Laboratory staff who fill plates and tubes all day get sore thumbs from hand-driven pipettes, and their volumes drift as they tire. They need an electronic single-channel pipette of variable volume, 20 to 200 µl, held and worked with one hand, left or right, small or large. It shows the set volume, draws and delivers at a light touch, and throws off the used tip.

It takes the standard 200 µl tip: mouth 5.2 mm, narrowing 0.07 mm per mm, on a cone 4.75 mm at its end, widening at the same rate for 10 mm. It charges from our 6 V adapter (barrel plug 2.35 × 0.7 mm) and on our bench stand, whose two pins touch the top of the instrument 16 mm apart. Users change the battery without tools. Whatever lies near the sample must come off by hand for the autoclave; the rest is wiped with 70% ethanol.

We are a laboratory instrument maker with machining, moulding, sheet-metal, assembly and calibration shops. Outside firms supply castings, tooling, rubber, springs, printed films, electronics and plating.

| Target | Limit |
|---|---|
| Yearly volume | 20,000 |
| Setting step | 0.2 µl at most |
| Error at 200 µl | 1% at most |
| Blow-out after delivery | at least 30 µl |
| Length without tip | 300 mm at most |
| Width, side to side, where the hand closes | 35 mm at most |
| Width over the first 50 mm above the tip | 12 mm at most |
| Mass with battery | 180 g at most |
| Force to draw or deliver | 3 N at most |
| Force to eject a tip seated with 10 N | 15 N at most |
| Rough use | 50 N up on the cone, 45 N on the ejector at the end of its stroke, 30 N up on the finger's support |
| Full-volume cycles per charge | 4,000 |
| Autoclave, removable part | 121 °C, 20 min |
| Factory cost | 90 euros at most |

**Design reasoning**

**What 0.2 µl asks of the piston**

The piston's diameter comes first, because the setting step, the stroke and the length all follow from it. I want a bought captive linear stepper, whose screw cannot turn. A 20 mm one gives 15 N, 25 mm of stroke and 0.0127 mm a full step. A 5 mm piston displaces 19.6 µl per mm, so a step is 0.25 µl: too coarse. A 3 mm piston displaces 7.07 µl per mm and needs 28.3 mm for 200 µl, more than the motor has. At 4 mm it is 12.57 µl per mm: a step is 0.16 µl and 200 µl takes 15.9 mm. I allow 17 mm above rest and 5 mm below. A blow-out of 3 mm is 38 µl.

A geared DC motor with an encoder would notice any lost travel, but it adds a gearbox, an encoder and a screw of our own. The cost limit decides for the stepper, with one slotted light barrier as its reference. The screw's tail clears the barrier 1 mm below rest, so every blow-out checks the count.

One percent of 200 µl is 2 µl, or 0.16 mm of piston, so slack in the drive matters. A spring round the piston presses it up against the drive throughout. With 0.55 mm wire, 7.35 mm mean diameter and 15 coils its rate is 70,000 × 0.55⁴ / (8 × 7.35³ × 15) = 0.13 N/mm. It is 57 mm long free and 18.1 mm at rest, which gives 5.2 N there, 3 N fully drawn and 5.9 N at the lowest point.

**Heat below, electronics above**

The autoclave draws the line between the two halves. Below it are a shaft with the tip cone, the piston, its seal and spring, and the ejector sleeve. Above it are motor, battery and board. The shaft screws into the handle with an M14 × 1.5 thread. A fixed coupling to the piston would have to be undone each time, so a 6 mm pot magnet on the motor's screw holds a magnetic steel head on the piston. The magnet stays in the handle. A threaded cap on the shaft keeps the piston in when the magnet lets go.

The shaft and cap are PVDF, the sleeve parts and seal retainer PP, the seal PTFE with an FKM O-ring, and the piston 316 stainless with a 430 head. All of them stand 121 °C.

An O-ring rubbing directly on the piston is the simplest seal, but squeezed rubber sticks, and I move in hundredths of a millimetre. So a thin PTFE sleeve rubs, and the O-ring sits still outside it. The cord is 1 mm and the gap (6.55 − 5)/2 = 0.775 mm, a squeeze of 22%. Gland and spring barrel start almost 70 mm above the tip, where the sleeve may swell; lower down only the 4 mm piston's chamber and the air channel need room.

**Where the battery goes**

Three AAA NiMH cells side by side measure 31.8 × 10.8 × 45.5 mm. Lying flat in the grip behind the motor they need 31.8 + 2 × 2 = 35.8 mm with walls, which is over the limit. They go into the head, behind the display and board. The head is 41 mm wide and leans back 27° towards the user's eyes. The grip then holds the motor with its mounting and light barrier, and the ejector, and is 31.6 mm at its widest. A snap-in door at the back opens with a thumbnail.

The index finger lies under a hook that shifts 5 mm on a clamped foot. The thumb reaches an oval key on a bought 1.6 N tactile switch. Four smaller keys set volume and program.

**Getting the tip off**

I could let the motor eject at the end of its downward stroke. Driven in eighths of a step, with the same peak current, it gives about 15/√2 = 10.6 N. The spring and some 2 N of seal drag take 7.9 N, so under 3 N is left, and a tip seated with 10 N needs about 7 N. The thumb does it instead: an acetal key moves a flat stainless rod 6 mm, and the rod pushes the sleeve. The clip at the sleeve's end meets the tip after 0.5 mm. The rod is cranked 9.8 mm to get from the front of the grip to the sleeve. At 15 N, unsupported, its 2 × 1.52 mm section sees 15 × 9.8 / 1.01 = 145 MPa, which 304 bears. Rod and sleeve only touch, so the shaft still unscrews whole.

**The push on the cone**

Fifty newtons must reach the hand without passing through the motor. A glass-filled PBT chassis carries the shaft's thread at one end and the motor at the other, so the piston's forces close within it. Two flanges on it straddle a rib in the front shell. They overlap it by about 28 mm², so the rib sees 1.8 MPa. The end of the cone, 4.35 mm across inside its broken edge and with a 2 mm bore, sees 50 / 11.7 = 4.3 MPa. The six small faces that seat the shaft on the chassis, about 8 mm² in all, see 6 MPa.

**Making 20,000 a year**

That volume pays for moulds, and the cost limit makes me mould the threads too. The handle is two PC-ABS shells with 2 mm walls, pulled to front and back, so that board, ejector rod and drive can be laid into the open front one. Bosses follow the pull; slides form the ejector's well and the ring at the bottom. The chassis, shaft and sleeve need unscrewing cores. Apart from its threads, the shaft is drawn along its axis and parted at its flange, so no parting line crosses the cone. Its long core pin is held at its tip, and two opposite gates load it evenly; they lie on flats that keep their vestiges clear of the sleeve.

The piston is turned, ground and polished; its head and the PTFE seal are turned. Rod and stand contacts are stamped. Faceplate, window, key mat and pads are cut from sheet with steel-rule dies. Motor, magnet, display, switches, socket, light barrier, pack, O-ring and screws are bought.

Assembly starts with window, faceplate, mat and keys in the front shell. Then come the soldered board, ejector rod, light barrier, and the chassis with its motor. The rear shell closes with six equal tapping screws, four of them through the board and two through the chassis's ears. The magnet goes on from below, then the ejector's spring and key, the pack and the door. The lower unit is built separately and screwed in. Last come the reference run, a leak test and calibration by weighing.

**Against the brief**

- Yearly volume: the moulds and dies are chosen for 20,000. Range: met; 17 mm of draw is 214 µl. Step: met, 0.16 of 0.2 µl.
- Error at 200 µl: to be tested by weighing.
- Blow-out: met, 38 µl for 30.
- Length: met, 271 of 300 mm. Grip: met, 31.6 of 35 mm side to side. First 50 mm above the tip: met, under 11 of 12 mm. Either hand: both sides are alike; small and large hands are to try it.
- Mass: missed. It is 185 g, 5 g over; motor and pack alone are 72 g. The new pack that the cycles call for, below, may therefore weigh 38 − 5 = 33 g at most.
- Draw and deliver: met; the switch snaps at 1.6 N and bottoms at 2 N, of 3 N allowed.
- Ejection: about 9 N worked, to be tested. A tip rammed on with more than about 19 N may need more than 15 N to leave.
- 50 N on the cone: the stresses above are low; buckling of the slender shaft is to be tested. 45 N on the ejector: the key's cap lands on its pocket's floor and spares the rod; a jammed tip is to be tested, after a harder rod or a guided crank: 45 N unsupported makes 435 MPa, too much for soft 304. 30 N on the hook: 30 × 13 = 390 N·mm on a root of 14 mm³ is 28 MPa, which PC-ABS bears; the clamp's grip is to be tested.
- Cycles: missed by this estimate. A cycle is 37.8 mm at about 10.5 mm/s, 3.6 s at 0.95 W, or 3.4 J. The pack holds 3.6 × 0.7 × 3,600 = 9,070 J, enough for about 2,600 of the 4,000. All 4,000 take 4,000 × 3.4 / (3.7 × 3,600) = 1.02 Ah at 3.7 V. Before release a lithium-ion pack of 1.1 Ah with built-in protection must replace the three NiMH cells that the model still has, with charger, tray and door to suit; it may cost more, and charging and cycles are then to be tested. Its 1.1 Ah leave only 8% to spare, so the 0.95 W must be measured first.
- Battery change: the door needs no tools; how users unplug the pack isn't shown and must be settled with the new one.
- Autoclave: the materials suit; sealing after repeated runs is to be tested. Ethanol may craze PC-ABS strained by screws and snaps, so wiping needs a test too.
- Tip, plug and stand: met. The cone presses the tip by 0.04 mm at 7 mm depth, and the contacts are 16 mm apart.
- Cost: not costed; it must be summed against the 90 euros before release. The stepper without encoder, the moulded threads and the shared screws serve it.

Three more weak spots stay open. In eighths of a step the motor has only 10.6 / 7.9 = 1.3 times its worst load, where I would like 2, and less at speed: the maker's force curve must decide whether a stronger one is needed. The cone has no soft ring, so tips with a wide mouth will not seat; the tip's tolerance must decide whether it needs one. The mat closes the gaps round the keys, but the ejector's well is open along its rod, so the handle may be wiped and never dipped; whether a wet cloth calls for a wiper round the key must be tried.

design.py (build123d, millimetres) builds the pieces and their assembly, and ends with product, the parts list, where each made piece names the folder of its shop programs. Its other words: bodies: what moves as one, the first standing still; joins: how the copies of a body hold; joints: a tree, each at 0 in the pose drawn; after: joints that move first; holds_by: the pair that keeps a setting, or hand, or load; loose: taken away before the rest moves; stops: copies that meet at the end of a range; followers: pushed along until they touch; springs: their two ends; order: each copy with the way it comes from, and how far; show: about six seconds of the product at work; stands: false if it is held, hung or bolted down; comes_out: pulls right out; yearly: how many are made in a year; spec: the ratings, loads, sizes and flows of such a product; turn: leaves its place by turning; harnesses: wires and cables with their ends, holds and runs, cut to length. Part 1 of 2:

FILE: design.py
"""Electronic single-channel pipette, 20 to 200 microlitres, upright with a tip on."""
from functools import cache
from math import copysign, cos, pi, radians, sin, tan

from build123d import *


DRAFT, SHUT_OFF = 1, 5  # of moulded walls, and of edges where the mould's halves shut on each other
GATE_FLAT = 0.6  # sinks a gate's vestige below a rim that fits or slides
UP = (Align.CENTER, Align.CENTER, Align.MIN)

# Travels
DRAW, BELOW_REST = 17, 5  # 15.9 draws 200 microlitres, 3 below rest blows out
HOME = 1  # this far below rest the lead screw's tail clears the light barrier, so that each blow-out checks the step count
EJECT, KEY_TRAVEL, REST_TRAVEL = 6, 0.25, 5

# Handle, measured from its lower face. Rows: z, half width, y of front, widest line and back, fullness of front and back
HANDLE_Z = 148
ROWS = [(0, 13.2, -13.2, 0, 13.2, 2, 2), (12, 13.3, -14.4, -0.3, 13.3, 2, 2), (24, 13.7, -16.5, -0.5, 14, 2.1, 2),
        (36, 14.4, -18.8, -0.5, 15.2, 2.2, 2), (48, 15, -21, -0.5, 16.5, 2.3, 2), (60, 15.5, -23, -0.5, 17.4, 2.4, 2),
        (72, 15.8, -24.5, -0.5, 17, 2.5, 2), (84, 15.6, -25.9, -0.5, 14, 2.6, 2), (96, 15.1, -26.5, -0.5, 12, 2.7, 2),
        (108, 16.7, -24, 1, 15.3, 2.5, 2.9), (120, 19.1, -17, 6.7, 22, 2.7, 3.3), (132, 20.4, -11, 12.3, 28, 3.4, 2.9),
        (144, 20.7, -5, 17, 34.1, 4, 2.8), (156, 20.3, 1, 21.5, 40.2, 4, 2.8), (168, 19.6, 7, 26, 46.3, 4, 2.8),
        (180, 18.5, 13, 30.5, 52.4, 4, 2.8)]
WALL, RIB = 2, 1.3
LEAN, TOP_SLOPE, TOP_R, TOP_EDGE, FACE_EDGE = 27, 17, 110, 2.6, 1.5
FACE = Plane(Location((0, 13.3, 167), (90 - LEAN, 0, 0)))  # the keypad's plane, from the middle of its top edge
TOP = Plane(Location(FACE.origin, (90 - TOP_SLOPE, 0, 0)))  # square to the crown of the head
RING_H, RING_BORE = 8, 22.3
SEAM = [(0, RING_H, 3), (0, 106, 20), (11.5, 128, 120)]  # y, z and radius of each bend
SEAM_GAP, LAP, LAP_TOP = 0.3, 1.4, 156
SADDLE_Z, SHELF_Z = 12, 104

# Keypad, in the plane FACE
PLATE_T = 0.5
PLATE_TOP, PLATE_BOTTOM = -2, -52.6
PLATE_SIDE = [(16.2, -3.2), (17.2, -24), (13.6, -51.6)]
WINDOW_Y, WINDOW_R, WINDOW, PANE = -17, 1.5, (27, 16.4), (30, 19.6)
KEYPAD_Y, ARROW_OFFSET, SIDE_OFFSET, OVAL_Y = -38.8, 5, 9.5, -58.3
OVAL = (9.3, 3.7)
KEYS = {"up": ("arrow", 0, KEYPAD_Y + ARROW_OFFSET, 0), "down": ("arrow", 0, KEYPAD_Y - ARROW_OFFSET, 180),
        "menu": ("side", -SIDE_OFFSET, KEYPAD_Y, 90), "enter": ("side", SIDE_OFFSET, KEYPAD_Y, -90), "pipette": ("oval", 0, OVAL_Y, 0)}
KEY_PROUD, KEY_FLANGE, KEY_FLANGE_T, KEY_PLAY = 1.1, 1.3, 1.2, 0.2
MAT_T, MAT_SIDE = 0.5, [(17, -4.6), (17, -36), (11.5, -64.4)]
KEY_DEPTH = WALL + MAT_T + 0.3  # free play, so that the shell never holds a switch pressed

# Inside the head, in the plane FACE, with depths below it
BOARD_DEPTH, BOARD_T, SWITCH_H = 10.2, 1, 6.5
BOARD_SIDE = [(15.5, -1.6), (17.7, -24), (17.7, -33), (15.3, -52), (12, -63)]
BOARD_HOLES, BOARD_HOLE_D = [(s * x, y) for x, y in ((14.4, -28.6), (11.5, -49.5)) for s in (-1, 1)], 3.2
LCD_PAD, LCD_PAD_X = (4, 17, 5), 12
LCD_Y, LCD_DEPTH, LCD, LCD_PLATE, LCD_LEDGE = -16.8, BOARD_DEPTH - LCD_PAD[2], (30, 20, 2.7), 1.3, 2
LCD_PINS, LCD_PITCH, LCD_PIN_Y = 14, 1.5, -10.5
JACK_Y, JACK, JACK_LEGS = -2.5, (5, 8, 5), [(0, -3.2), (-1.8, -0.7), (1.8, -0.7)]
CONTACT_X, CONTACT_Y, CONTACT_W, CONTACT_H, CONTACT_T, CONTACT_R, CONTACT_SUNK = 8, -4, 4.3, 6, 0.46, 0.5, 0.5
CONTACT_LEG, LEG_W, LEG_L, PORT_PLAY = 1.7, 0.9, 2, 0.1
LEG_HOLES = {"display": (0.8, [((k - (LCD_PINS - 1) / 2) * LCD_PITCH, LCD_Y + LCD_PIN_Y) for k in range(LCD_PINS)]),
             "socket": (1, [(x, JACK_Y + y) for x, y in JACK_LEGS]),
             **{pole: (1.2, [(x + s * CONTACT_LEG, CONTACT_Y) for s in (-1, 1)]) for pole, x in (("plus", -CONTACT_X), ("minus", CONTACT_X))}}
PACK_W, PACK_T, PACK_L, PACK_Y, PACK_DEPTH, PACK_PLAY = 31.8, 10.8, 45.5, -24.4, 20.2, 0.3  # three AAA cells (IEC HR03, 10.5 x 44.5) with tabs and sleeve
BAY_END, LEAD_GAP = PACK_Y - PACK_L / 2 - PACK_PLAY, 13
TRAY_TOP = Plane(Location((0, 22, 152), (SHUT_OFF, 0, 0)))
FOAM, FOAM_DEPTH = (9, 20, 1.5), PACK_DEPTH + PACK_T / 2 + 1.1
DOOR_DEPTH, DOOR_END, DOOR_RIB_X, DOOR_LUG_X, LATCH_W, CATCH_DEPTH, CATCH, ARM_L = 22, -53, 6, 12.2, 8, 17, 0.9, 10.2
TOP_RISE = tan(radians(LEAN - TOP_SLOPE))
CATCH_Y = CATCH_DEPTH * TOP_RISE - WALL

# Light barrier, on two bosses of the front shell
SENSOR, SENSOR_Y, SENSOR_Z, SENSOR_SLOT, SENSOR_HOLE, SENSOR_EAR = (11, 5, 10), -7.5, 83, 5, 8, 1.5

# Tapping screws 2.2 and their bosses
SCREW_L, MOTOR_SCREW_L, PILOT, CLEAR, COUNTERBORE, BOSS_D, SEAT = 9.5, 6.5, 1.85, 2.5, 4.6, 4.4, 2.2

# Ejector key and rod. Plans: half width, y of front, widest line and back, fullness of front and back
ROD_Y, ROD_FOOT_Y, ROD_W, ROD_T = -19.8, -10, 2, 1.52
ROD_BARB = [(3.8, 0), (3.5, 0.2), (2, 0)]  # below the rod's top, and height
CAP_PLAN, STEM_PLAN = (10.8, -7.3, -1, 3.9, 2.6, 2.9), (8.8, -4.3, -0.2, 3.3, 2.5, 2.8)
CAP_Z, CAP_H, CAP_SLOPE, CAP_EDGE, STEM_L = 98, 10.4, 22, 1.2, 12
CAP_CROWN = [(CAP_EDGE, 0, 0), (4, 0.12, 7), (6.5, 0.35, 15), (8.5, 0.9, 20), (9.8, 2, CAP_SLOPE), (CAP_H, 3.8, CAP_SLOPE)]  # height, inset, tilt
POCKET_Z, POCKET_H, POCKET_RIM = CAP_Z - EJECT, 22, 1.2
WELL_Z, WELL_WALL, SOCKET_Z, SOCKET_L = 79.5, 1.5, -1, 6

# Finger rest
HOOK_CENTRE, HOOK_R = (27, -0.5), 18  # y, and z from REST_Z
HOOK = [(138, 4, 2.1), (118, 5.2, 2.1), (98, 6.6, 2), (78, 7.4, 2), (58, 7.6, 2), (42, 7.4, 2), (31, 6.4, 1.9), (24, 4.7, 1.6), (20, 2.6, 1), (19, 1.2, 0.5)]
PAD_Y, REST_Z, FOOT_Z, FOOT_W, FOOT_L, FOOT_T, FOOT_CROWN, SOLE_T = 14, 90, 2, 13, 28, 4.6, 60, 2
PEG_Z, PEG_D, PEG_H, CLAMP_Z, SLOT_W, WASHER_D, WASHER_T, INSERT_D, INSERT_L = 11, 3, 1.1, -5, 3.2, 9, 0.8, 4, 6
CLAMP, TRACK_Z = Vector(0, PAD_Y, REST_Z + CLAMP_Z), REST_Z - REST_TRAVEL / 2

# Chassis, from its lower face, and captive linear stepper, from its flange
CHASSIS_H, COLLAR_D, TUBE_D, EAR_X, EAR_Z, EAR_T = 54, 17.6, 12.6, 9.4, 34, 2
THRUST_D, THRUST_T, NOSE_SEAT = 21, 1.6, 3
CAN_D, CAN_H, FLANGE_T, MOTOR_HOLE, NOSE_D, NOSE_L, LEADS = 20, 16, 0.8, 12.3, 9, 26, (-11.2, 0, 12)
MAGNET_D, MAGNET_H, STUD_L = 6, 11.5, 4

# Tip 200 and tip cone 200, to the laboratory standard; this tip's collar is longer than the standard's
TIP_L, TIP_BORE, TIP_COLLAR, CONE_D, CONE_L, TAPER, CONE_SEAT = 51, 5.2, 16, 4.75, 10, 0.07, 7
SHAFT_Z = TIP_L - CONE_SEAT

# Shaft and what it holds, from the cone's end
CHAMBER_Z, GLAND_Z, GLAND_H, GLAND_D = 52, 76, 1.6, 6.55
FLANGE_Z, FLANGE_H, FLANGE_D, SPLINES = 87.5, 2, 20.4, 4
THREAD_Z, THREAD_D, THREAD_L, THREAD_PITCH = HANDLE_Z + RING_H - SHAFT_Z, 14, 9, 1.5
PLUG_D, PLUG_L, PLUG_LEAD, PLUG_RIM, PLUG_RIM_D, FINE_PITCH = 10, 3.5, 0.4, 2, 11.8, 0.75  # the rim passes the crests of M14 x 1.5, 12.38
SEAL_D, SEAL_BORE, SEAL_L, SEAL_RIM, SEAL_RIM_D, CORD = 5, 3.95, 2, 0.8, 8.4, 1
SEAL_LEAD, SEAL_LEAD_ANGLE, SEAL_EDGE = 0.6, 15, 0.1  # lead-in for the O-ring, to ISO 3601-2
SEAL_NOSE_D = SEAL_D - 2 * SEAL_LEAD * tan(radians(SEAL_LEAD_ANGLE))
LIP_L, SEAL_RELIEF = 1.5, 4.03  # only the lip rubs on the piston
BARREL_D, RETAINER_T, RETAINER_H = 8.5, 1.5, 6
RETAINER_D = BARREL_D - 0.08
PISTON_Z, PISTON_D, PISTON_L, LEAD_IN, SPIGOT_D, SPIGOT_L = 58, 4, 35.5, (0.3, 1), 3.03, 3.5
HEAD_D, HEAD_H, HUB_D, HUB_H, HEAD_BORE, HEAD_BORE_L, BREAK = 8.4, 6.5, 6.4, 4.5, 3, 4.5, 0.2

# Ejector sleeve, from its lower end, with clip and collar
CLIP_Z, CLIP_H, CLIP_FLOOR, CLIP_D, CLIP_SEAT = TIP_L + 0.5, 6, 1.5, 8.4, 7.2  # the clip stops a tip that is pushed on too hard
BARB_Z, BARB_L, BARB_W, BARB_H = 1, 1.8, 2, 0.3
SLEEVE_Z, SLEEVE_L, SLEEVE_D = CLIP_Z + CLIP_FLOOR, 92.5, 26
SLEEVE_MID_WALL = [(3.2, 0), (4, 32), (4.9, 60), (6.2, 62.3), (9, 64.7), (10.3, 68.5), (12.2, SLEEVE_L + 1)]
BAND_H, COLLAR_H, COLLAR_TOP, COLLAR_THREAD, COLLAR_THREAD_L = 2, 9.5, 1.5, 23, 4.5

# Heights that follow from the stack
SEAL_Z = SHAFT_Z + GLAND_Z + GLAND_H
HEAD_Z = SHAFT_Z + PISTON_Z + PISTON_L
COLLAR_Z = SLEEVE_Z + SLEEVE_L
CHASSIS_Z = HANDLE_Z + RING_H
MOTOR_Z = CHASSIS_Z + CHASSIS_H
ROD_Z = COLLAR_Z + COLLAR_H
DRIVE_Z = HEAD_Z + HEAD_H + MAGNET_H
PISTON_STOP = CHASSIS_Z + THREAD_L - PLUG_L - HEAD_Z - HEAD_H
SLEEVE_STOP = COLLAR_Z - COLLAR_THREAD_L - SHAFT_Z - FLANGE_Z - FLANGE_H

# Springs: wire, outside, active coils, free length, heights of lower and upper seat
SPRINGS = {"piston": (0.55, 7.9, 15, 57, SEAL_Z + SEAL_RIM + RETAINER_T, HEAD_Z + HUB_H),  # guided by the barrel
           "sleeve": (0.9, 18.3, 4, 23.5, SHAFT_Z + FLANGE_Z + FLANGE_H, ROD_Z - COLLAR_TOP),
           "key": (0.4, 3.8, 18, 19.5, HANDLE_Z + WELL_Z, HANDLE_Z + CAP_Z + SOCKET_Z)}

# The six shell screws run along y: where each leaves its front boss, and where its head bears
BOARD_POSTS = [FACE.from_local_coords((x, y - BOARD_T / 2 * tan(radians(LEAN)), -BOARD_DEPTH)) for x, y in BOARD_HOLES]
EAR_POSTS = [Vector(s * EAR_X, -EAR_T / 2, RING_H + EAR_Z) for s in (-1, 1)]
SCREW_SEATS = [p + (0, BOARD_T / cos(radians(LEAN)) + SEAT, 0) for p in BOARD_POSTS] + [p + (0, EAR_T + SEAT, 0) for p in EAR_POSTS]
SENSOR_POSTS = [Vector(s * SENSOR_HOLE, SENSOR_Y, SENSOR_Z) for s in (-1, 1)]


def facing_front(point):
    return Plane(point, (1, 0, 0), (0, -1, 0))


def facing_back(point):
    return Plane(point, (-1, 0, 0), (0, 1, 0))


def mirrored(side):
    return side[::-1] + [(-x, y) for x, y in side]


def oval(z, half, front, mid, back, full_front, full_back, inset=0):
    """A level section; a fullness of 2 is an ellipse, 4 nearly square."""
    points = []
    for k in range(20):
        s, c = sin(k * pi / 10), cos(k * pi / 10)
        depth, n = (back - mid, full_back) if c > 0 else (mid - front, full_front)
        r = (abs(s) ** n + abs(c) ** n) ** (-1 / n)
        points.append(((half - inset) * r * s, mid + (depth - inset) * r * c, z))
    return Face(Wire(Edge.make_spline(points, periodic=True, parameters=list(range(21)))))


def turned(*outline):
    """A solid of revolution about z, from (radius, z) corners."""
    with BuildPart() as body:
        with BuildSketch(Plane.XZ):
            Polygon(*outline, align=None)
        revolve(axis=Axis.Z)
    return body.part


def post(plane, d, length, draft=0.5):
    """A boss or core pin that widens away from the plane."""
    return Solid.make_cone(d / 2, d / 2 + length * tan(radians(draft)), length, plane)


def pad(plane, width, height, length, radius=0.4, draft=DRAFT):
    """A rib or pocket that widens away from the plane."""
    with BuildPart() as body:
        with BuildSketch(plane):
            RectangleRounded(width, height, radius)
        extrude(amount=length, taper=-draft)
    return body.part


@cache
def form(inset=0):
    """The handle's outside, or what lies that far under it."""
    with BuildPart() as body:
        loft([oval(*row, inset) for row in ROWS])
        with BuildSketch(TOP):
            with Locations((0, -TOP_R)):
                Circle(TOP_R - inset)
        extrude(amount=100, both=True, mode=Mode.INTERSECT)
        fillet(body.faces().filter_by(GeomType.CYLINDER)[0].edges(), TOP_EDGE - inset)
        split(bisect_by=FACE.offset(-inset), keep=Keep.BOTTOM)
        if inset < FACE_EDGE:
            fillet(body.faces().filter_by(FACE)[0].edges(), FACE_EDGE - inset)
    return body.part


def behind_seam(grow=0):
    """The rear shell's side of the seam, with the bottom ring."""
    with BuildPart() as side:
        with BuildSketch(Plane.YZ) as profile:
            Polygon((80, -30), (80, 193), (36, 193), *[(y, z) for y, z, _ in SEAM[::-1]], (-60, RING_H), (-60, -30), align=None)
            for y, z, radius in SEAM:
                fillet(profile.vertices().sort_by_distance((y, z, 0))[0], radius)
            if grow:
                offset(amount=grow)
        extrude(amount=50, both=True)
    return side.part


def lap(inset):
    """The lip of the rear shell, or its rebate in the front one."""
    with BuildPart() as lip:
        add(behind_seam(LAP))
        split(bisect_by=Plane.XY.offset(LAP_TOP), keep=Keep.BOTTOM)
        add(behind_seam(SEAM_GAP))
        add(form(inset), mode=Mode.INTERSECT)
    return lip.part


def door_side(gap=0):
    """The battery door's side of its seam."""
    with BuildPart() as side:
        with BuildSketch(Plane.YZ):
            with Locations((DOOR_END + gap, -DOOR_DEPTH)):
                Polygon((-1.2, 0), (3.6, -20), (80, -20), (80, 0), align=None)
        extrude(amount=30, both=True)
    return FACE * side.part


def bay(grow=0):
    """The battery's trough, open to the back."""
    radius = PACK_T / 2 + PACK_PLAY + grow
    with BuildPart() as trough:
        with BuildSketch(Plane(FACE * Location((0, BAY_END - grow, -PACK_DEPTH - PACK_PLAY), (-90, 0, 0)))) as profile:
            with Locations((0, -radius)):
                Trapezoid(PACK_W - PACK_T + 2 * radius + 1, 20, 88, rotation=180, align=(Align.CENTER, Align.MAX))
            fillet(profile.vertices().group_by(Axis.Y)[0], radius)
        extrude(amount=PACK_L - 2)
    return trough.part


def ports():
    """Notches in the front shell's crown, open to the seam, which the socket and the stand contacts fill"""
    with BuildPart() as notches:
        for x, width, height in ((0, JACK[0], JACK[2]), *[(s * CONTACT_X, CONTACT_W, CONTACT_T + 0.2) for s in (-1, 1)]):
            with Locations(FACE * Pos(x, 0.5, height + PORT_PLAY - BOARD_DEPTH)):
                Box(width + 2 * PORT_PLAY, 4.4, height + 3, align=(Align.CENTER, Align.CENTER, Align.MAX))
    return notches.part


def port_tongues():
    """Where the rear shell's crown reaches into the notches and shuts them"""
    with BuildPart() as tongues:
        for x, width, y in ((0, JACK[0], JACK_Y + JACK[1] / 2), *[(s * CONTACT_X, CONTACT_W, 0.9) for s in (-1, 1)]):
            with Locations(FACE.from_local_coords((x, y, -BOARD_DEPTH - PORT_PLAY))):
                Box(width, 4, 8, align=(Align.CENTER, Align.MIN, Align.CENTER))
    return tongues.part


def ejector_pocket():
    """The room for the ejector key's cap; its floor is the lower stop."""
    with BuildPart() as pocket:
        loft([oval(POCKET_Z, *CAP_PLAN, -0.3), oval(POCKET_Z + POCKET_H, *CAP_PLAN, -0.6)])
        fillet(pocket.faces().sort_by(Axis.Z)[0].edges(), CAP_EDGE + 0.2)
    return Pos(0, ROD_Y) * pocket.part


def ejector_well():
    """The guide of the ejector key's stem"""
    with BuildPart() as well:
        loft([oval(WELL_Z, *STEM_PLAN), oval(POCKET_Z + 1, *STEM_PLAN, -0.25)])
    return Pos(0, ROD_Y) * well.part


def key_outline(kind, grow=0):
    with BuildSketch() as outline:
        if kind == "oval":
            Ellipse(OVAL[0] + grow, OVAL[1] + grow)
        else:
            with BuildLine():
                if kind == "arrow":
                    Line((-3.7, -3.3), (3.7, -3.3))  # leaves the faceplate a web of 3 between the arrows
                    RadiusArc((3.7, -3.3), (0, 5), -9.5)
                    RadiusArc((0, 5), (-3.7, -3.3), -9.5)
                else:
                    Line((-7.2, -2.4), (7.2, -2.4))
                    ThreePointArc((7.2, -2.4), (0, 2.6), (-7.2, -2.4))
            make_face()
            fillet(outline.vertices(), 1.3)
            if grow:
                offset(amount=grow)
    return outline.sketch


def plate_outline(grow=0):
    (top_x, top_y), (mid_x, mid_y), (low_x, low_y) = [(x + grow, y + s * grow) for (x, y), s in zip(PLATE_SIDE, (1, 0, -1))]
    with BuildSketch() as outline:
        with BuildLine():
            for s in (-1, 1):
                ThreePointArc((s * top_x, top_y), (s * mid_x, mid_y), (s * low_x, low_y))
            ThreePointArc((-top_x, top_y), (0, PLATE_TOP + grow), (top_x, top_y))
            ThreePointArc((-low_x, low_y), (0, PLATE_BOTTOM - grow), (low_x, low_y))
        make_face()
        fillet(outline.vertices().group_by(Axis.Y)[0], 7 + grow)
        fillet(outline.vertices().group_by(Axis.Y)[-1], 2 + grow)
    return outline.sketch


def make_front_shell():
    ear_bosses = [post(facing_front(p), BOSS_D, 20, DRAFT) for p in EAR_POSTS]  # stand past the seam's rebate, and clamp the chassis
    with BuildPart() as inside:
        add([post(facing_front(p + (0, 2, 0)), BOSS_D, 16, DRAFT) for p in BOARD_POSTS])
        add([pad(facing_front(p + (p.X / 4, -1, 0)), 6, RIB, 12) for p in BOARD_POSTS])
        split(bisect_by=FACE.offset(-BOARD_DEPTH))
        add(ear_bosses)
        add([pad(facing_front(p + (p.X / 3, -1, 0)), 6, RIB, 18, draft=0.5) for p in EAR_POSTS])
        add(pad(facing_front((0, -2, SADDLE_Z)), 30, RIB, 14))
        add([post(facing_front(p), BOSS_D + 0.4, 8, DRAFT) for p in SENSOR_POSTS])
        for plan, floor, top in ((CAP_PLAN, POCKET_Z, POCKET_Z + POCKET_H), (STEM_PLAN, WELL_Z, CAP_Z)):
            middle = (0, ROD_Y + plan[3] + 0.3 + WELL_WALL, (floor - WELL_WALL + top) / 2)
            add(pad(facing_front(middle), 2 * (plan[0] + 0.3 + WELL_WALL), top - floor + WELL_WALL, 14, 1.5, 0.5))
    with BuildPart() as shell:
        add(form())
        add(ejector_pocket(), mode=Mode.SUBTRACT)
        fillet(shell.edges(Select.NEW), POCKET_RIM)
        add(form(WALL) - inside.part, mode=Mode.SUBTRACT)
        add(behind_seam(SEAM_GAP), mode=Mode.SUBTRACT)
        add(lap(WALL / 2 - 0.05) - ear_bosses, mode=Mode.SUBTRACT)
        add(ejector_well(), mode=Mode.SUBTRACT)
        # recess for the faceplate, step for the window, opening for the display
        with BuildSketch(FACE.offset(-PLATE_T)):
            with Locations((0, PLATE_T / 2 * tan(radians(LEAN)))):
                add(plate_outline(0.25))
        extrude(amount=1, dir=(0, -1, 0), mode=Mode.SUBTRACT)
        for (width, height), depth in ((PANE, 2 * PLATE_T), (WINDOW, WALL + 0.5)):
            with BuildSketch(FACE.offset(-depth)):
                with Locations((0, WINDOW_Y + (depth - 1.5 * PLATE_T) * tan(radians(LEAN)))):
                    RectangleRounded(width + 0.4, height + 0.6, WINDOW_R)
            extrude(amount=4, dir=(0, -1, 0), mode=Mode.SUBTRACT)
        # key holes flare inward, so that the core leaves them
        for kind, x, y, turn in KEYS.values():
            loft([FACE * Location((x, y + shift, z), turn) * key_outline(kind, KEY_PLAY + flare)
                  for z, shift, flare in ((0.1, 0, 0), (-WALL - 0.1, 0.55, 0.6))], mode=Mode.SUBTRACT)
        # saddle for the chassis, slots for the ejector rod, pilot holes, seats for socket and stand contacts
        Cylinder(COLLAR_D / 2 + 0.05, 2 * SADDLE_Z, align=UP, mode=Mode.SUBTRACT)
        add(pad(facing_back((0, ROD_FOOT_Y - ROD_W / 2 - 0.25, SADDLE_Z)), ROD_T + 0.4, 4, 4), mode=Mode.SUBTRACT)
        add(pad(facing_back((0, ROD_Y - ROD_W / 2 - 0.2, WELL_Z + 11)), ROD_T + 0.3, 27, 8, 0.2, 0.5), mode=Mode.SUBTRACT)
        add([post(facing_front(p + (0, 2, 0)), PILOT, 11, -0.6) for p in BOARD_POSTS], mode=Mode.SUBTRACT)
        add([post(facing_front(p), PILOT, 12.5, -0.6) for p in EAR_POSTS], mode=Mode.SUBTRACT)
        add([post(facing_front(p), PILOT, MOTOR_SCREW_L, -0.6) for p in SENSOR_POSTS], mode=Mode.SUBTRACT)
        add(ports(), mode=Mode.SUBTRACT)
        with Locations(*[TOP * Pos(s * CONTACT_X, -CONTACT_SUNK - 0.05, CONTACT_H + 0.3 - BOARD_DEPTH) for s in (-1, 1)]):
            Box(CONTACT_W + 2 * PORT_PLAY, 1, CONTACT_H + 1, align=(Align.CENTER, Align.MIN, Align.MAX), mode=Mode.SUBTRACT)
    return shell.part


def make_rear_shell():
    with BuildPart() as inside:  # battery tray, screw towers, saddle, and a shelf that keeps the pack's leads off the lead screw
        add(bay(RIB))
        with Locations(FACE * Pos(0, BAY_END - 2.5, -DOOR_DEPTH)):
            Box(50, PACK_L, 2 * RIB, align=(Align.CENTER, Align.MIN, Align.CENTER))
        split(bisect_by=TRAY_TOP, keep=Keep.BOTTOM)
        add([post(facing_back(p - (0, 2, 0)), COUNTERBORE + 2.2, 22) for p in BOARD_POSTS])
        split(bisect_by=FACE.offset(-BOARD_DEPTH - BOARD_T), keep=Keep.BOTTOM)
        add([post(facing_back(p + (0, EAR_T, 0)), COUNTERBORE + 2.6, 18) for p in EAR_POSTS])
        add(pad(facing_back((0, 0.5, SADDLE_Z)), 30, RIB, 14))
        add(pad(facing_back((0, 0.5, SHELF_Z)), 36, RIB, 14, draft=0.5))
        add(pad(facing_back((0, PAD_Y - WALL, TRACK_Z + FOOT_Z - WALL / 2)), FOOT_W + 2 * WALL, FOOT_L + REST_TRAVEL + WALL, 4, 8))  # wall behind the finger rest's track
        Cylinder(COLLAR_D / 2 + 0.05, 2 * SADDLE_Z, align=UP, mode=Mode.SUBTRACT)
        Cylinder(TUBE_D / 2 + 0.2, CHASSIS_H, align=UP, mode=Mode.SUBTRACT)
        add(form(FACE_EDGE), mode=Mode.INTERSECT)
    with BuildPart() as shell:
        add(form() & (behind_seam() + port_tongues()))
        add(lap(WALL / 2 + 0.05))
        add(form(WALL).split(Plane.XY.offset(RING_H + LAP)), mode=Mode.SUBTRACT)
        add(post(Plane((0, 0, RING_H + LAP), z_dir=(0, 0, -1)), RING_BORE, RING_H + LAP), mode=Mode.SUBTRACT)
        add(inside.part)
        add([bay(), door_side()], mode=Mode.SUBTRACT)
        with BuildSketch(Plane(FACE.from_local_coords((0, CATCH_Y, -CATCH_DEPTH)), FACE.y_dir, FACE.x_dir)):  # the door's catch, and a notch for a thumbnail
            Polygon((-1, 0), (CATCH + 0.1, 0), (-1, 4.2), align=None)
            Polygon((0, -2.5), (0, -6), (4, -6), (4, -2.5), align=None)
        extrude(amount=LATCH_W / 2 + 0.3, both=True, mode=Mode.SUBTRACT)
        add(pad(facing_back(FACE.from_local_coords((0, BAY_END - 2, PACK_T / 2 - PACK_DEPTH)) - (0, 6, 2)), LEAD_GAP, 9, 16), mode=Mode.SUBTRACT)
        add([post(facing_back(p), COUNTERBORE, 20) for p in SCREW_SEATS], mode=Mode.SUBTRACT)
        add([post(facing_front(p), CLEAR, 4) for p in SCREW_SEATS], mode=Mode.SUBTRACT)
        # track for the finger rest, cored from inside, with a blind boss for its insert and a groove for its peg
        add(pad(facing_front((0, PAD_Y, TRACK_Z + FOOT_Z)), FOOT_W, FOOT_L + REST_TRAVEL, 3.6, 6) - form(WALL - 0.2))
        add(post(facing_back(CLAMP - (0, INSERT_L + 2.2, 0)), 2 * INSERT_D, INSERT_L + 1.5))
        add(pad(facing_back((0, PAD_Y, TRACK_Z + FOOT_Z)), FOOT_W + 0.6, FOOT_L + REST_TRAVEL + 0.6, 4, 6.3), mode=Mode.SUBTRACT)
        add([pad(facing_front((s * 3.9, PAD_Y - WALL, TRACK_Z + 8)), 2.4, 13, 4) for s in (-1, 1)], mode=Mode.SUBTRACT)
        add(post(facing_front(CLAMP), INSERT_D + 0.02, INSERT_L + 1, -0.55), mode=Mode.SUBTRACT)
        with BuildSketch(facing_front((0, PAD_Y, TRACK_Z + PEG_Z))):
            SlotCenterToCenter(REST_TRAVEL - 0.1, PEG_D + 0.2, rotation=90)
        extrude(amount=PEG_H + 0.2, mode=Mode.SUBTRACT)
    return shell.part


def make_battery_door():
    top, back = PACK_Y + PACK_L / 2 + PACK_PLAY, DOOR_DEPTH - PACK_DEPTH - PACK_T / 2 - PACK_PLAY - 0.1
    with BuildPart() as ribs:
        add([pad(Plane((s * DOOR_RIB_X, PACK_Y, 2 - DOOR_DEPTH), (1, 0, 0), (0, 0, -1)), 1, PACK_L + 12, 12, 0.2) for s in (-1, 1)])
        with BuildSketch(Plane.YZ):  # ribs hold the pack, and keep the door on its tongue
            with Locations((0, -DOOR_DEPTH)):
                Polygon((BAY_END, -9), (3, -9), (3, 0), (1.5, 0), (1.15, 1.5), (top, 1.5), (top, back), (BAY_END, back), align=None)
        extrude(amount=2 * DOOR_RIB_X, both=True, mode=Mode.INTERSECT)
        with BuildSketch(*[Plane.YZ.offset(s * DOOR_LUG_X) for s in (-1, 1)]):  # lugs centre its lower end
            with Locations((DOOR_END, -DOOR_DEPTH)):
                Polygon((0.1, -5), (2.6, -5), (0.6, 0), (-2.4, 0), (-2.1, -1.1), (-0.8, -1.3), align=None)
        extrude(amount=0.6, both=True)
        with BuildSketch(Plane.YZ):  # tongue
            with Locations((DOOR_END, -DOOR_DEPTH)):
                Polygon((0.8, -8), (3.4, -8), (2.2, -3.2), (-1.9, -3.2), (-1.6, -4.3), (0, -4.55), align=None)
        extrude(amount=LATCH_W / 2, both=True)
        add(pad(Plane((0, PACK_Y, -FOAM_DEPTH), (1, 0, 0), (0, 0, -1)), 2 * DOOR_RIB_X, FOAM[1] + 1, 1))  # land for the foam
        add(FACE.to_local_coords(form(FACE_EDGE)), mode=Mode.INTERSECT)
    with BuildPart() as door:
        add(FACE.to_local_coords((form() & door_side(0.15)) - form(WALL)))
        with Locations((0, PACK_Y, -PACK_DEPTH), (0, PACK_Y - 3.6, 0.6 - PACK_DEPTH)):  # room for the pack's corners, also while the door slides on
            add(make_battery(PACK_PLAY), mode=Mode.SUBTRACT)
        add(ribs.part)
        with Locations((0, 5.5, -CATCH_DEPTH)):
            Box(LATCH_W + 2, 8, 2 * ARM_L, mode=Mode.SUBTRACT)
            Box(LATCH_W + 2, 5.6, 3 * ARM_L, mode=Mode.SUBTRACT)
            with GridLocations(LATCH_W + 1, 0, 2, 1):  # the slits run on beside the arm's root, so that the mould shuts there at a slant
                Box(1, 7.3, 3 * ARM_L, mode=Mode.SUBTRACT)
        with BuildSketch(Plane.YZ):  # snap arm with a square barb, free in a notch where a thumbnail presses it
            with Locations((CATCH_Y, 0.1 - CATCH_DEPTH)):
                Polygon((0.5, -10.7), (1.68, -10.7), (-0.25, 0), (CATCH, 0), (CATCH - 0.25, 0.4), (-0.7, 1.8), (-1.2, 1.8), (-1.4, 0), align=None)
        extrude(amount=LATCH_W / 2, both=True)
    return door.part


def make_faceplate():
    with BuildPart() as plate:
        with BuildSketch():
            add(plate_outline())
            with Locations((0, WINDOW_Y)):
                RectangleRounded(*WINDOW, WINDOW_R, mode=Mode.SUBTRACT)
            for kind, x, y, turn in KEYS.values():
                add(Location((x, y), turn) * key_outline(kind, KEY_PLAY), mode=Mode.SUBTRACT)
        extrude(amount=PLATE_T)
    return plate.part


def make_window():
    with BuildPart() as pane:
        with BuildSketch():
            RectangleRounded(*PANE, WINDOW_R)
        extrude(amount=PLATE_T)
    return pane.part


def make_key_mat():  # stuck to the shell at its border: it hugs the keys against splashes, and beds the display's glass
    with BuildPart() as mat:
        with BuildSketch():
            Polygon(*mirrored(MAT_SIDE), align=None)
            with Locations([(x + copysign(2, x), y - (BOARD_DEPTH - WALL + MAT_T / 2) * tan(radians(LEAN))) for x, y in BOARD_HOLES]):
                SlotOverall(BOSS_D + 4.6, BOSS_D + 1.2, mode=Mode.SUBTRACT)
            with Locations((0, WINDOW_Y)):
                RectangleRounded(*WINDOW, WINDOW_R, mode=Mode.SUBTRACT)
            for kind, x, y, turn in KEYS.values():
                add(Location((x, y), turn) * key_outline(kind), mode=Mode.SUBTRACT)
        extrude(amount=MAT_T)
    return mat.part


def cushion(width, length, thickness):
    with BuildPart() as block:
        with BuildSketch():
            RectangleRounded(width, length, 1)
        extrude(amount=thickness)
    return block.part


def make_display_pad():  # sets the glass's height for soldering, and carries it
    return cushion(*LCD_PAD)


def make_battery_pad():  # keeps the pack still, and lifts the door when its catch is pressed
    return cushion(*FOAM)


def key(kind, core_length):
    """A key, from the face of its flange that lies under the shell."""
    with BuildPart() as button:
        loft([key_outline(kind, 0.06), Pos(0, 0, KEY_DEPTH + KEY_PROUD) * key_outline(kind, 0.01)])
        fillet(button.faces().sort_by(Axis.Z)[-1].edges(), 1)
        extrude(key_outline(kind, KEY_FLANGE), KEY_FLANGE_T, dir=(0, 0, -1))
        add(post(Plane((0, 0, KEY_DEPTH + SWITCH_H - BOARD_DEPTH), z_dir=(0, 0, -1)), 4.6, 1), mode=Mode.SUBTRACT)  # seat for the switch
        add(pad(Plane((0, 0, 2), (1, 0, 0), (0, 0, -1)), core_length, 1.9, 3.5, 0.9), mode=Mode.SUBTRACT)
    return button.part


def make_arrow_key():
    return key("arrow", 3.6)


def make_side_key():
    return key("side", 7.5)


def make_pipetting_key():
    return key("oval", 14)


def make_finger_rest():
    with BuildPart() as rest:
        centre = Pos(0, HOOK_CENTRE[0] - PAD_Y, HOOK_CENTRE[1])
        loft([centre * Rot(angle, 0, 0) * oval(0, half, HOOK_R - thick, HOOK_R, HOOK_R + thick, 2.4, 2.4) for angle, half, thick in HOOK])
        split(bisect_by=facing_back((0, 0.5, 0)))
        with BuildPart() as foot:
            with BuildSketch(facing_back((0, 0, FOOT_Z))):
                SlotOverall(FOOT_L, FOOT_W, rotation=90)
            extrude(amount=FOOT_T + 1)
            with Locations((0, FOOT_T - FOOT_CROWN, FOOT_Z)):
                Cylinder(FOOT_CROWN, 2 * FOOT_L, mode=Mode.INTERSECT)
            fillet(foot.faces().sort_by(Axis.Y)[-1].edges(), 1.4)
        add(post(facing_back((0, -PEG_H, PEG_Z)), PEG_D, PEG_H + 0.5, DRAFT))
        for y, width in ((0, SLOT_W), (SOLE_T, WASHER_D + 0.4)):  # slot, and a recess that keeps the screw's head off the finger
            with BuildSketch(facing_back((0, y, CLAMP_Z + REST_TRAVEL / 2))):
                SlotCenterToCenter(REST_TRAVEL, width, rotation=90)
            extrude(amount=FOOT_T - y, mode=Mode.SUBTRACT)
    return rest.part


def make_ejector_key():
    top = Plane(Location((0, 0, CAP_H), (CAP_SLOPE, 0, 0)))
    with BuildPart() as hollow:  # cored on both sides of the rod's socket
        loft([oval(-STEM_L - 1, *STEM_PLAN, 1.15), oval(CAP_H + 2, *STEM_PLAN, 1.7)])
        split(bisect_by=top.offset(-WALL), keep=Keep.BOTTOM)
        add(pad(Plane.XY.offset(SOCKET_Z), 3.8, 10, CAP_H + 2), mode=Mode.SUBTRACT)
        with Locations((0, 0, SOCKET_Z)):
            Box(ROD_T - 0.08, ROD_W, SOCKET_L, align=UP)
            Cone(1.4, 0.6, 1.2, align=UP)  # lead-in
    with BuildPart() as button:
        loft([oval(0, *CAP_PLAN, 1.2), oval(0.35, *CAP_PLAN, 0.38), oval(CAP_EDGE, *CAP_PLAN)])
        loft([Location((0, 0, z), (tilt, 0, 0)) * oval(0, *CAP_PLAN, inset) for z, inset, tilt in CAP_CROWN])
        loft([oval(-STEM_L, *STEM_PLAN, 0.26), oval(2, *STEM_PLAN)])
        add(hollow.part, mode=Mode.SUBTRACT)
        add(pad(Plane((0, -5.05, 4.5), (1, 0, 0), (0, 0, -1)), 8, 1.1, 6, 0.5), mode=Mode.SUBTRACT)
    return button.part


def rod_outline():
    """Corners of the ejector rod as (height above its foot, y, radius)"""
    half, rise = ROD_W / 2, HANDLE_Z - ROD_Z
    top, shoulder = rise + CAP_Z + SOCKET_Z + SOCKET_L, rise + WELL_Z - WELL_WALL - 0.07
    front, back = ([(top - drop, ROD_Y + s * (half + out), 0.3) for drop, out in ROD_BARB] for s in (-1, 1))  # barbs bite into the key
    return [(0, ROD_FOOT_Y - half, 0.4), (13, ROD_FOOT_Y - half, 5), (shoulder - 2, ROD_Y - half - 1.1, 5), (shoulder, ROD_Y - half - 1.1, 0.3),
            (shoulder, ROD_Y - half, 0.2), *front, (top, ROD_Y - half, 0.6), (top, ROD_Y + half, 0.6), *back[::-1], (shoulder - 3, ROD_Y + half, 5),
            (16, ROD_FOOT_Y + half, 5), (0, ROD_FOOT_Y + half, 0.4)]


def blank(corners, thickness):
    """A flat stamping, from (x, y, radius) corners."""
    with BuildPart() as flat:
        with BuildSketch() as outline:
            Polygon(*[(x, y) for x, y, _ in corners], align=None)
            for x, y, radius in corners:
                fillet(outline.vertices().sort_by_distance((x, y, 0))[0], radius)
        extrude(amount=thickness / 2, both=True)
    return flat.part


def make_ejector_rod():
    return blank(rod_outline(), ROD_T)


def contact_path():
    """The stand contact's middle line as (y, height above the board): up from its legs, along the board, and forward over the crown."""
    plate = (CONTACT_T / 2 - CONTACT_SUNK) / cos(radians(LEAN - TOP_SLOPE))
    return [(CONTACT_Y, -LEG_L), (CONTACT_Y, CONTACT_T / 2), *[(plate + (BOARD_DEPTH - z) * TOP_RISE, z) for z in (CONTACT_T / 2, CONTACT_H)]]


def make_stand_contact():  # its plate lies outside on the shell, which takes the stand's push
    with BuildPart() as contact:
        with BuildLine(Plane.YZ) as path:
            FilletPolyline(*contact_path(), radius=CONTACT_R + CONTACT_T / 2)
        with BuildSketch(Plane((0, CONTACT_Y, -LEG_L))):
            Rectangle(CONTACT_W, CONTACT_T)
        sweep(path=path.line)
        with Locations((0, CONTACT_Y, -LEG_L)):
            Box(2 * CONTACT_LEG - LEG_W, 1, LEG_L, align=UP, mode=Mode.SUBTRACT)
    return contact.part


def make_chassis():
    with BuildPart() as chassis:
        with BuildSketch(Plane.XY.offset(SADDLE_Z - RING_H)):  # two flanges straddle the front shell's saddle, and carry the thrust of a tip
            Circle(THRUST_D / 2)
            Rectangle(THRUST_D + 1, COLLAR_D / 2 - 0.3, align=(Align.CENTER, Align.MAX), mode=Mode.INTERSECT)
        extrude(amount=RIB / 2 + THRUST_T, both=True)
        add(pad(facing_front((0, 0, SADDLE_Z - RING_H)), 30, RIB, 14), mode=Mode.SUBTRACT)
        add(turned((0, 0), (COLLAR_D / 2, 0), (COLLAR_D / 2, 12.5), (TUBE_D / 2, 17), (TUBE_D / 2, CHASSIS_H - 3), (9, CHASSIS_H - 2), (9, CHASSIS_H), (0, CHASSIS_H)))
        bosses = [Plane((0, s * MOTOR_HOLE, CHASSIS_H), z_dir=(0, 0, -1)) for s in (-1, 1)]
        add([post(plane, BOSS_D, MOTOR_SCREW_L + 1.5, -0.5) for plane in bosses])
        with BuildSketch(Plane.YZ):  # webs carry the motor's bosses
            with Locations((0, CHASSIS_H)):
                Polygon((-MOTOR_HOLE, 0), (-MOTOR_HOLE, -7), (0, -16), (MOTOR_HOLE, -7), (MOTOR_HOLE, 0), align=None)
        extrude(amount=0.8, both=True)
        with BuildSketch(Plane.XZ):  # forked ears, clamped between the shells
            with Locations((0, EAR_Z)):
                RectangleRounded(2 * EAR_X + 5, 7, 1)
                with GridLocations(2 * EAR_X + 4, 0, 2, 1):
                    SlotCenterToCenter(4, CLEAR, mode=Mode.SUBTRACT)
        extrude(amount=EAR_T / 2, both=True)
        add(turned((0, 0), (THREAD_D / 2, 0), (THREAD_D / 2, THREAD_L + 2.5), (NOSE_D / 2 + 0.35, 15.5),
                   (NOSE_D / 2 + 0.03, CHASSIS_H - NOSE_SEAT), (NOSE_D / 2 + 0.03, CHASSIS_H), (0, CHASSIS_H)), mode=Mode.SUBTRACT)  # its top centres the motor's nose
        add([post(plane, PILOT, MOTOR_SCREW_L + 0.2, -0.2) for plane in bosses], mode=Mode.SUBTRACT)
    return chassis.part


def make_shaft():
    top, deck = THREAD_Z + THREAD_L, FLANGE_Z + FLANGE_H
    with BuildPart() as shaft:  # tip cone 200
        add(turned((0, 0), (CONE_D / 2 - BREAK, 0), (CONE_D / 2 + BREAK * TAPER / 2, BREAK), ((CONE_D + CONE_L * TAPER) / 2, CONE_L), (3.75, GLAND_Z - 3), (5.9, GLAND_Z + 0.5),
                   (6.1, FLANGE_Z), (FLANGE_D / 2, FLANGE_Z), (FLANGE_D / 2, deck), (THREAD_D / 2 + 0.2, deck), (THREAD_D / 2, THREAD_Z), (THREAD_D / 2, top), (0, top)))
        with BuildSketch(Plane.XY.offset(deck)):  # ribs guide the collar and seat on the chassis
            with PolarLocations(6.95, 6):
                Rectangle(2, 2.2)
        extrude(amount=THREAD_Z - deck, taper=0.5)
        with Locations((0, 0, FLANGE_Z)), PolarLocations(FLANGE_D / 2, SPLINES, 45):  # notches for the sleeve's ribs
            Box(2, 1.8, FLANGE_H, align=UP, mode=Mode.SUBTRACT)
        with Locations((0, 0, FLANGE_Z)), PolarLocations(FLANGE_D / 2, 2):  # flats for the two gates
            Box(2 * GATE_FLAT, FLANGE_D, FLANGE_H, align=UP, mode=Mode.SUBTRACT)
        # air channel, piston chamber, room for the seal's nose, gland with its lead-in, ledge for the seal, spring barrel, thread for the cap
        add(turned((0, 0), (1, 0), (1.45, CHAMBER_Z - 1.5), (PISTON_D / 2 + 0.15, CHAMBER_Z), (PISTON_D / 2 + 0.36, GLAND_Z - 1),
                   (SEAL_D / 2 + 0.05, GLAND_Z), (GLAND_D / 2, GLAND_Z), (GLAND_D / 2, GLAND_Z + CORD), (SEAL_D / 2 + CORD + 0.1, GLAND_Z + GLAND_H),
                   (BARREL_D / 2, GLAND_Z + GLAND_H), (4.58, top - PLUG_L - 0.5), (PLUG_D / 2, top - PLUG_L - 0.5), (PLUG_D / 2, top), (0, top)), mode=Mode.SUBTRACT)
    return shaft.part


def make_spring_cap():  # leads the magnet in from both sides
    bore = MAGNET_D / 2 + 0.5
    with BuildPart() as cap:
        add(turned((bore, 2 * PLUG_LEAD - PLUG_L), (bore + PLUG_LEAD, -PLUG_L), (PLUG_D / 2, -PLUG_L), (PLUG_D / 2, 0), (PLUG_RIM_D / 2, 0),
                   (PLUG_RIM_D / 2 - 0.1, PLUG_RIM), (bore + 0.7, PLUG_RIM), (bore + 0.05, 0)))
        with Locations((0, 0, PLUG_RIM)):  # coin slot
            Box(1.6, PLUG_RIM_D, PLUG_RIM, mode=Mode.SUBTRACT)
    return cap.part


def make_seal():  # tight on the piston, and kept so by the O-ring
    with BuildPart() as seal:
        add(turned((SEAL_BORE / 2, -SEAL_L), (SEAL_NOSE_D / 2, -SEAL_L), (SEAL_D / 2, SEAL_LEAD - SEAL_L), (SEAL_D / 2, 0), (SEAL_RIM_D / 2, 0),
                   (SEAL_RIM_D / 2, SEAL_RIM), (SEAL_BORE / 2 + SEAL_RIM * tan(radians(30)), SEAL_RIM), (SEAL_BORE / 2, 0)))
        fillet(seal.faces().filter_by(GeomType.CONE).sort_by(Axis.Z)[0].edges().filter_by(GeomType.CIRCLE), SEAL_EDGE)
        with Locations((0, 0, LIP_L - SEAL_L)):
            Cylinder(SEAL_RELIEF / 2, SEAL_L, align=UP, mode=Mode.SUBTRACT)
    return seal.part


def make_seal_retainer():  # guides the piston; the spring holds it on the seal with 3 to 6 N, against a drag of 2 N
    bore, rim = PISTON_D / 2 + 0.05, RETAINER_D / 2
    with BuildPart() as retainer:
        add(turned((bore + 0.05, 0), (rim, 0), (rim, RETAINER_T), (HUB_D / 2, RETAINER_T), (HUB_D / 2 - 0.1, RETAINER_H), (bore, RETAINER_H)))
        split(bisect_by=Plane.YZ.offset(rim - GATE_FLAT), keep=Keep.BOTTOM)
    return retainer.part


def make_piston():
    radius, top = PISTON_D / 2, PISTON_L + SPIGOT_L
    return turned((0, 0), (radius - LEAD_IN[0], 0), (radius, LEAD_IN[1]), (radius, PISTON_L), (SPIGOT_D / 2, PISTON_L),
                  (SPIGOT_D / 2, top - 2 * BREAK), (SPIGOT_D / 2 - BREAK, top), (0, top))


def make_piston_head():
    return turned((HEAD_BORE / 2, BREAK), (HEAD_BORE / 2 + BREAK, 0), (HUB_D / 2 - BREAK, 0), (HUB_D / 2, BREAK), (HUB_D / 2, HUB_H), (HEAD_D / 2, HUB_H), (HEAD_D / 2, HEAD_H - BREAK),
                  (HEAD_D / 2 - BREAK, HEAD_H), (0, HEAD_H), (0, HEAD_BORE_L), (HEAD_BORE / 2, HEAD_BORE_L))


def make_ejector_sleeve():
    spigot, thread = CLIP_H - CLIP_FLOOR, SLEEVE_L - COLLAR_THREAD_L - 0.5
    stop = SHAFT_Z + FLANGE_Z - SLEEVE_Z
    with BuildPart() as rib:  # its step is the upper stop, its blade turns the shaft
        add(pad(Plane((8.9, 0, stop), (1, 0, 0), (0, 0, -1)), 2.4, 1.1, 16, 0.2, 0.6))
        add(pad(Plane((10.35, 0, thread - 0.5), (1, 0, 0), (0, 0, -1)), 1.7, 1.1, 20, 0.2, 0.6))
        add(turned((0, 0), *SLEEVE_MID_WALL, (0, SLEEVE_L + 1)), mode=Mode.INTERSECT)
    with BuildPart() as sleeve:
        with BuildSketch(Plane.XZ):
            with BuildLine():
                Polyline((CLIP_SEAT / 2 - 0.65, 0), (CLIP_SEAT / 2, 0), (CLIP_SEAT / 2, spigot), (CLIP_D / 2 - BREAK, spigot), (CLIP_D / 2 + 0.05, spigot + BREAK))
                ThreePointArc((CLIP_D / 2 + 0.05, spigot + BREAK), (4.65, 32), (5.55, 59.5))
                RadiusArc((5.55, 59.5), (6.8, 61.8), 3)
                RadiusArc((6.8, 61.8), (11, 68.5), -8.6)
                Polyline((11, 68.5), (SLEEVE_D / 2, SLEEVE_L), (COLLAR_THREAD / 2, SLEEVE_L), (COLLAR_THREAD / 2, thread), (11.1, thread), (9.6, 68.6))
                RadiusArc((9.6, 68.6), (6, 63), 7.2)
                RadiusArc((6, 63), (4.25, 59.6), -4.4)
                Polyline((4.25, 59.6), (3.5, 32), (CLIP_SEAT / 2 - 0.65, 0))
            make_face()
        revolve(axis=Axis.Z)
        with PolarLocations(0, SPLINES, 45):
            add(rib.part)
        with BuildSketch(Plane.YZ.rotated((0, 0, -15))):  # bead for the clip, ramped both ways so that fingers pull the clip off
            with Locations((CLIP_SEAT / 2, BARB_Z)):
                Polygon((-0.1, 0), (BARB_H, BARB_L - 0.6), (BARB_H, BARB_L - 0.4), (-0.1, BARB_L + 0.3), align=None)
        revolve(axis=Axis.Z, revolution_arc=30)
    return sleeve.part


def make_ejector_collar():
    band, skirt = SLEEVE_D / 2 + 0.1, RING_BORE / 2 - 0.25  # thread and skirt
    return turned((9.55, -COLLAR_THREAD_L), (COLLAR_THREAD / 2, -COLLAR_THREAD_L), (COLLAR_THREAD / 2, 0), (band - 0.4, 0), (band, 0.3), (band, BAND_H - 0.4), (band - 0.4, BAND_H),
                  (skirt + 0.1, BAND_H), (skirt, COLLAR_H), (8, COLLAR_H), (8.05, COLLAR_H - COLLAR_TOP), (9.4, COLLAR_H - COLLAR_TOP))


def make_ejector_clip():
    bore = CLIP_SEAT / 2 - 0.02
    with BuildPart() as clip:
        add(turned((2.85, 0), (3.7, 0), (3.9, CLIP_FLOOR - 0.5), (CLIP_D / 2 - 0.05, CLIP_FLOOR - 0.3), (CLIP_D / 2, CLIP_H), (bore, CLIP_H), (bore, CLIP_FLOOR), (2.85, CLIP_FLOOR)))
        with Locations((0, CLIP_D / 2, CLIP_FLOOR + BARB_Z + BARB_L / 2)):  # window for the sleeve's bead
            Box(BARB_W + 0.4, 2, BARB_L + 0.4, mode=Mode.SUBTRACT)
    return clip.part

def make_tip():  # tip 200
    collar = TIP_L - TIP_COLLAR
    return turned((0.25, 0), (0.55, 0), (1.9, 17), (2.6, collar), (3.1, collar), (3.4, TIP_L), (TIP_BORE / 2, TIP_L),
                  ((TIP_BORE - CONE_L * TAPER) / 2, TIP_L - CONE_L), (2.1, collar), (1.45, 17))


def spring(name):
    wire, outside, _, _, low, high = SPRINGS[name]
    with BuildPart() as coil:
        Cylinder(outside / 2, high - low, align=UP)
        Hole(outside / 2 - wire)
    return coil.part


def make_piston_spring():
    return spring("piston")


def make_sleeve_spring():
    return spring("sleeve")


def make_key_spring():
    return spring("key")


def make_board():
    with BuildPart() as board:
        with BuildSketch():
            Polygon(*mirrored(BOARD_SIDE), align=None)
            with Locations(BOARD_HOLES):
                Circle(BOARD_HOLE_D / 2, mode=Mode.SUBTRACT)
            for d, places in LEG_HOLES.values():
                with Locations(places):
                    Circle(d / 2, mode=Mode.SUBTRACT)
        extrude(amount=BOARD_T)
    return board.part


# Bought parts

def make_motor():
    with BuildPart() as motor:
        with BuildSketch():
            Circle(CAN_D / 2)
            SlotCenterToCenter(2 * MOTOR_HOLE, BOSS_D, rotation=90)
            with GridLocations(0, 2 * MOTOR_HOLE, 1, 2):
                Circle(CLEAR / 2, mode=Mode.SUBTRACT)
        extrude(amount=FLANGE_T)
        add(turned((0, -NOSE_L), (NOSE_D / 2, -NOSE_L), (NOSE_D / 2, 0), (CAN_D / 2, 0), (CAN_D / 2, CAN_H), (3, CAN_H), (3, CAN_H + 1), (0, CAN_H + 1)))
        with Locations(LEADS):
            Box(3.2, 5, 7, align=(Align.CENTER, Align.CENTER, Align.MAX))
        Cylinder(1.8, 2 * NOSE_L, mode=Mode.SUBTRACT)
    return motor.part


def make_motor_rod():
    tail = HANDLE_Z + SENSOR_Z + HOME - DRIVE_Z
    return turned((0, -STUD_L), (1.5, -STUD_L), (1.5, 0), (1.75, 0), (1.75, tail), (0, tail))


def make_home_sensor():
    width, thick, height = SENSOR
    with BuildPart() as fork:
        with BuildSketch():
            SlotCenterToCenter(2 * SENSOR_HOLE, thick)
            with GridLocations(2 * SENSOR_HOLE, 0, 2, 1):
                Circle(CLEAR / 2, mode=Mode.SUBTRACT)
        extrude(amount=SENSOR_EAR)
        Box(width, thick, height, align=UP)
        with Locations((0, 0, 2 * SENSOR_EAR)):
            Box(SENSOR_SLOT, thick, height, align=UP, mode=Mode.SUBTRACT)
    return fork.part


def make_magnet():
    return turned((0, 0), (MAGNET_D / 2, 0), (MAGNET_D / 2, MAGNET_H), (1.5, MAGNET_H), (1.5, MAGNET_H - STUD_L - 1.5), (0, MAGNET_H - STUD_L - 1.5))


def make_o_ring():
    with BuildPart() as ring:
        Torus((SEAL_D + CORD) / 2, CORD / 2)
    return ring.part


def make_battery(play=0):
    with BuildPart() as pack:
        with BuildSketch(Plane.XZ):
            SlotOverall(PACK_W + 2 * play, PACK_T + 2 * play)
        extrude(amount=PACK_L / 2 + play, both=True)
    return pack.part


def make_display():
    width, height, thick = LCD
    with BuildPart() as glass:
        Box(width, height, LCD_PLATE, align=UP)
        with Locations((0, LCD_LEDGE / 2)):
            Box(width, height - LCD_LEDGE, thick, align=UP)
    return glass.part


def make_display_pins():
    with BuildPart() as pins:
        with GridLocations(LCD_PITCH, 0, LCD_PINS, 1), Locations((0, LCD_PIN_Y - 0.15, LCD_PLATE + 0.2)):
            Box(0.5, 0.3, 8.5, align=(Align.CENTER, Align.MIN, Align.MAX))
            Box(0.5, 1.9, LCD_PLATE + 0.4, align=(Align.CENTER, Align.MIN, Align.MAX))
        add(make_display(), mode=Mode.SUBTRACT)
    return pins.part


def make_display_digits():
    with BuildPart() as digits:
        with BuildSketch(Plane.XY.offset(LCD[2])):
            with Locations((1, -1.5)), GridLocations(4.8, 0, 4, 1):
                with GridLocations(0, 3.4, 1, 3):
                    Rectangle(2.2, 0.6)
                with GridLocations(3, 3.5, 2, 2):
                    Rectangle(0.6, 3.1)
            with Locations((5.8, -4.9)):  # decimal point, stroke arrow and battery gauge
                Rectangle(0.6, 0.6)
            Polygon((-10.5, -4.5), (-9, 1), (-12, 1), align=None)
            with Locations((-10.5, 4.4)), GridLocations(0, 1.6, 1, 3):
                Rectangle(2, 1.2)
        extrude(amount=0.05)
    return digits.part


def make_switch():
    with BuildPart() as body:
        Box(6, 6, 3.5, align=UP)
        with GridLocations(0, 4.5, 1, 2):
            Box(9, 0.7, 0.3, align=UP)
        with Locations((0, 0, 2.7 - KEY_TRAVEL)):
            Cylinder(1.85, 2, align=UP, mode=Mode.SUBTRACT)
    return body.part


def make_switch_button():
    return turned((0, 2.7), (1.75, 2.7), (1.75, SWITCH_H), (0, SWITCH_H))
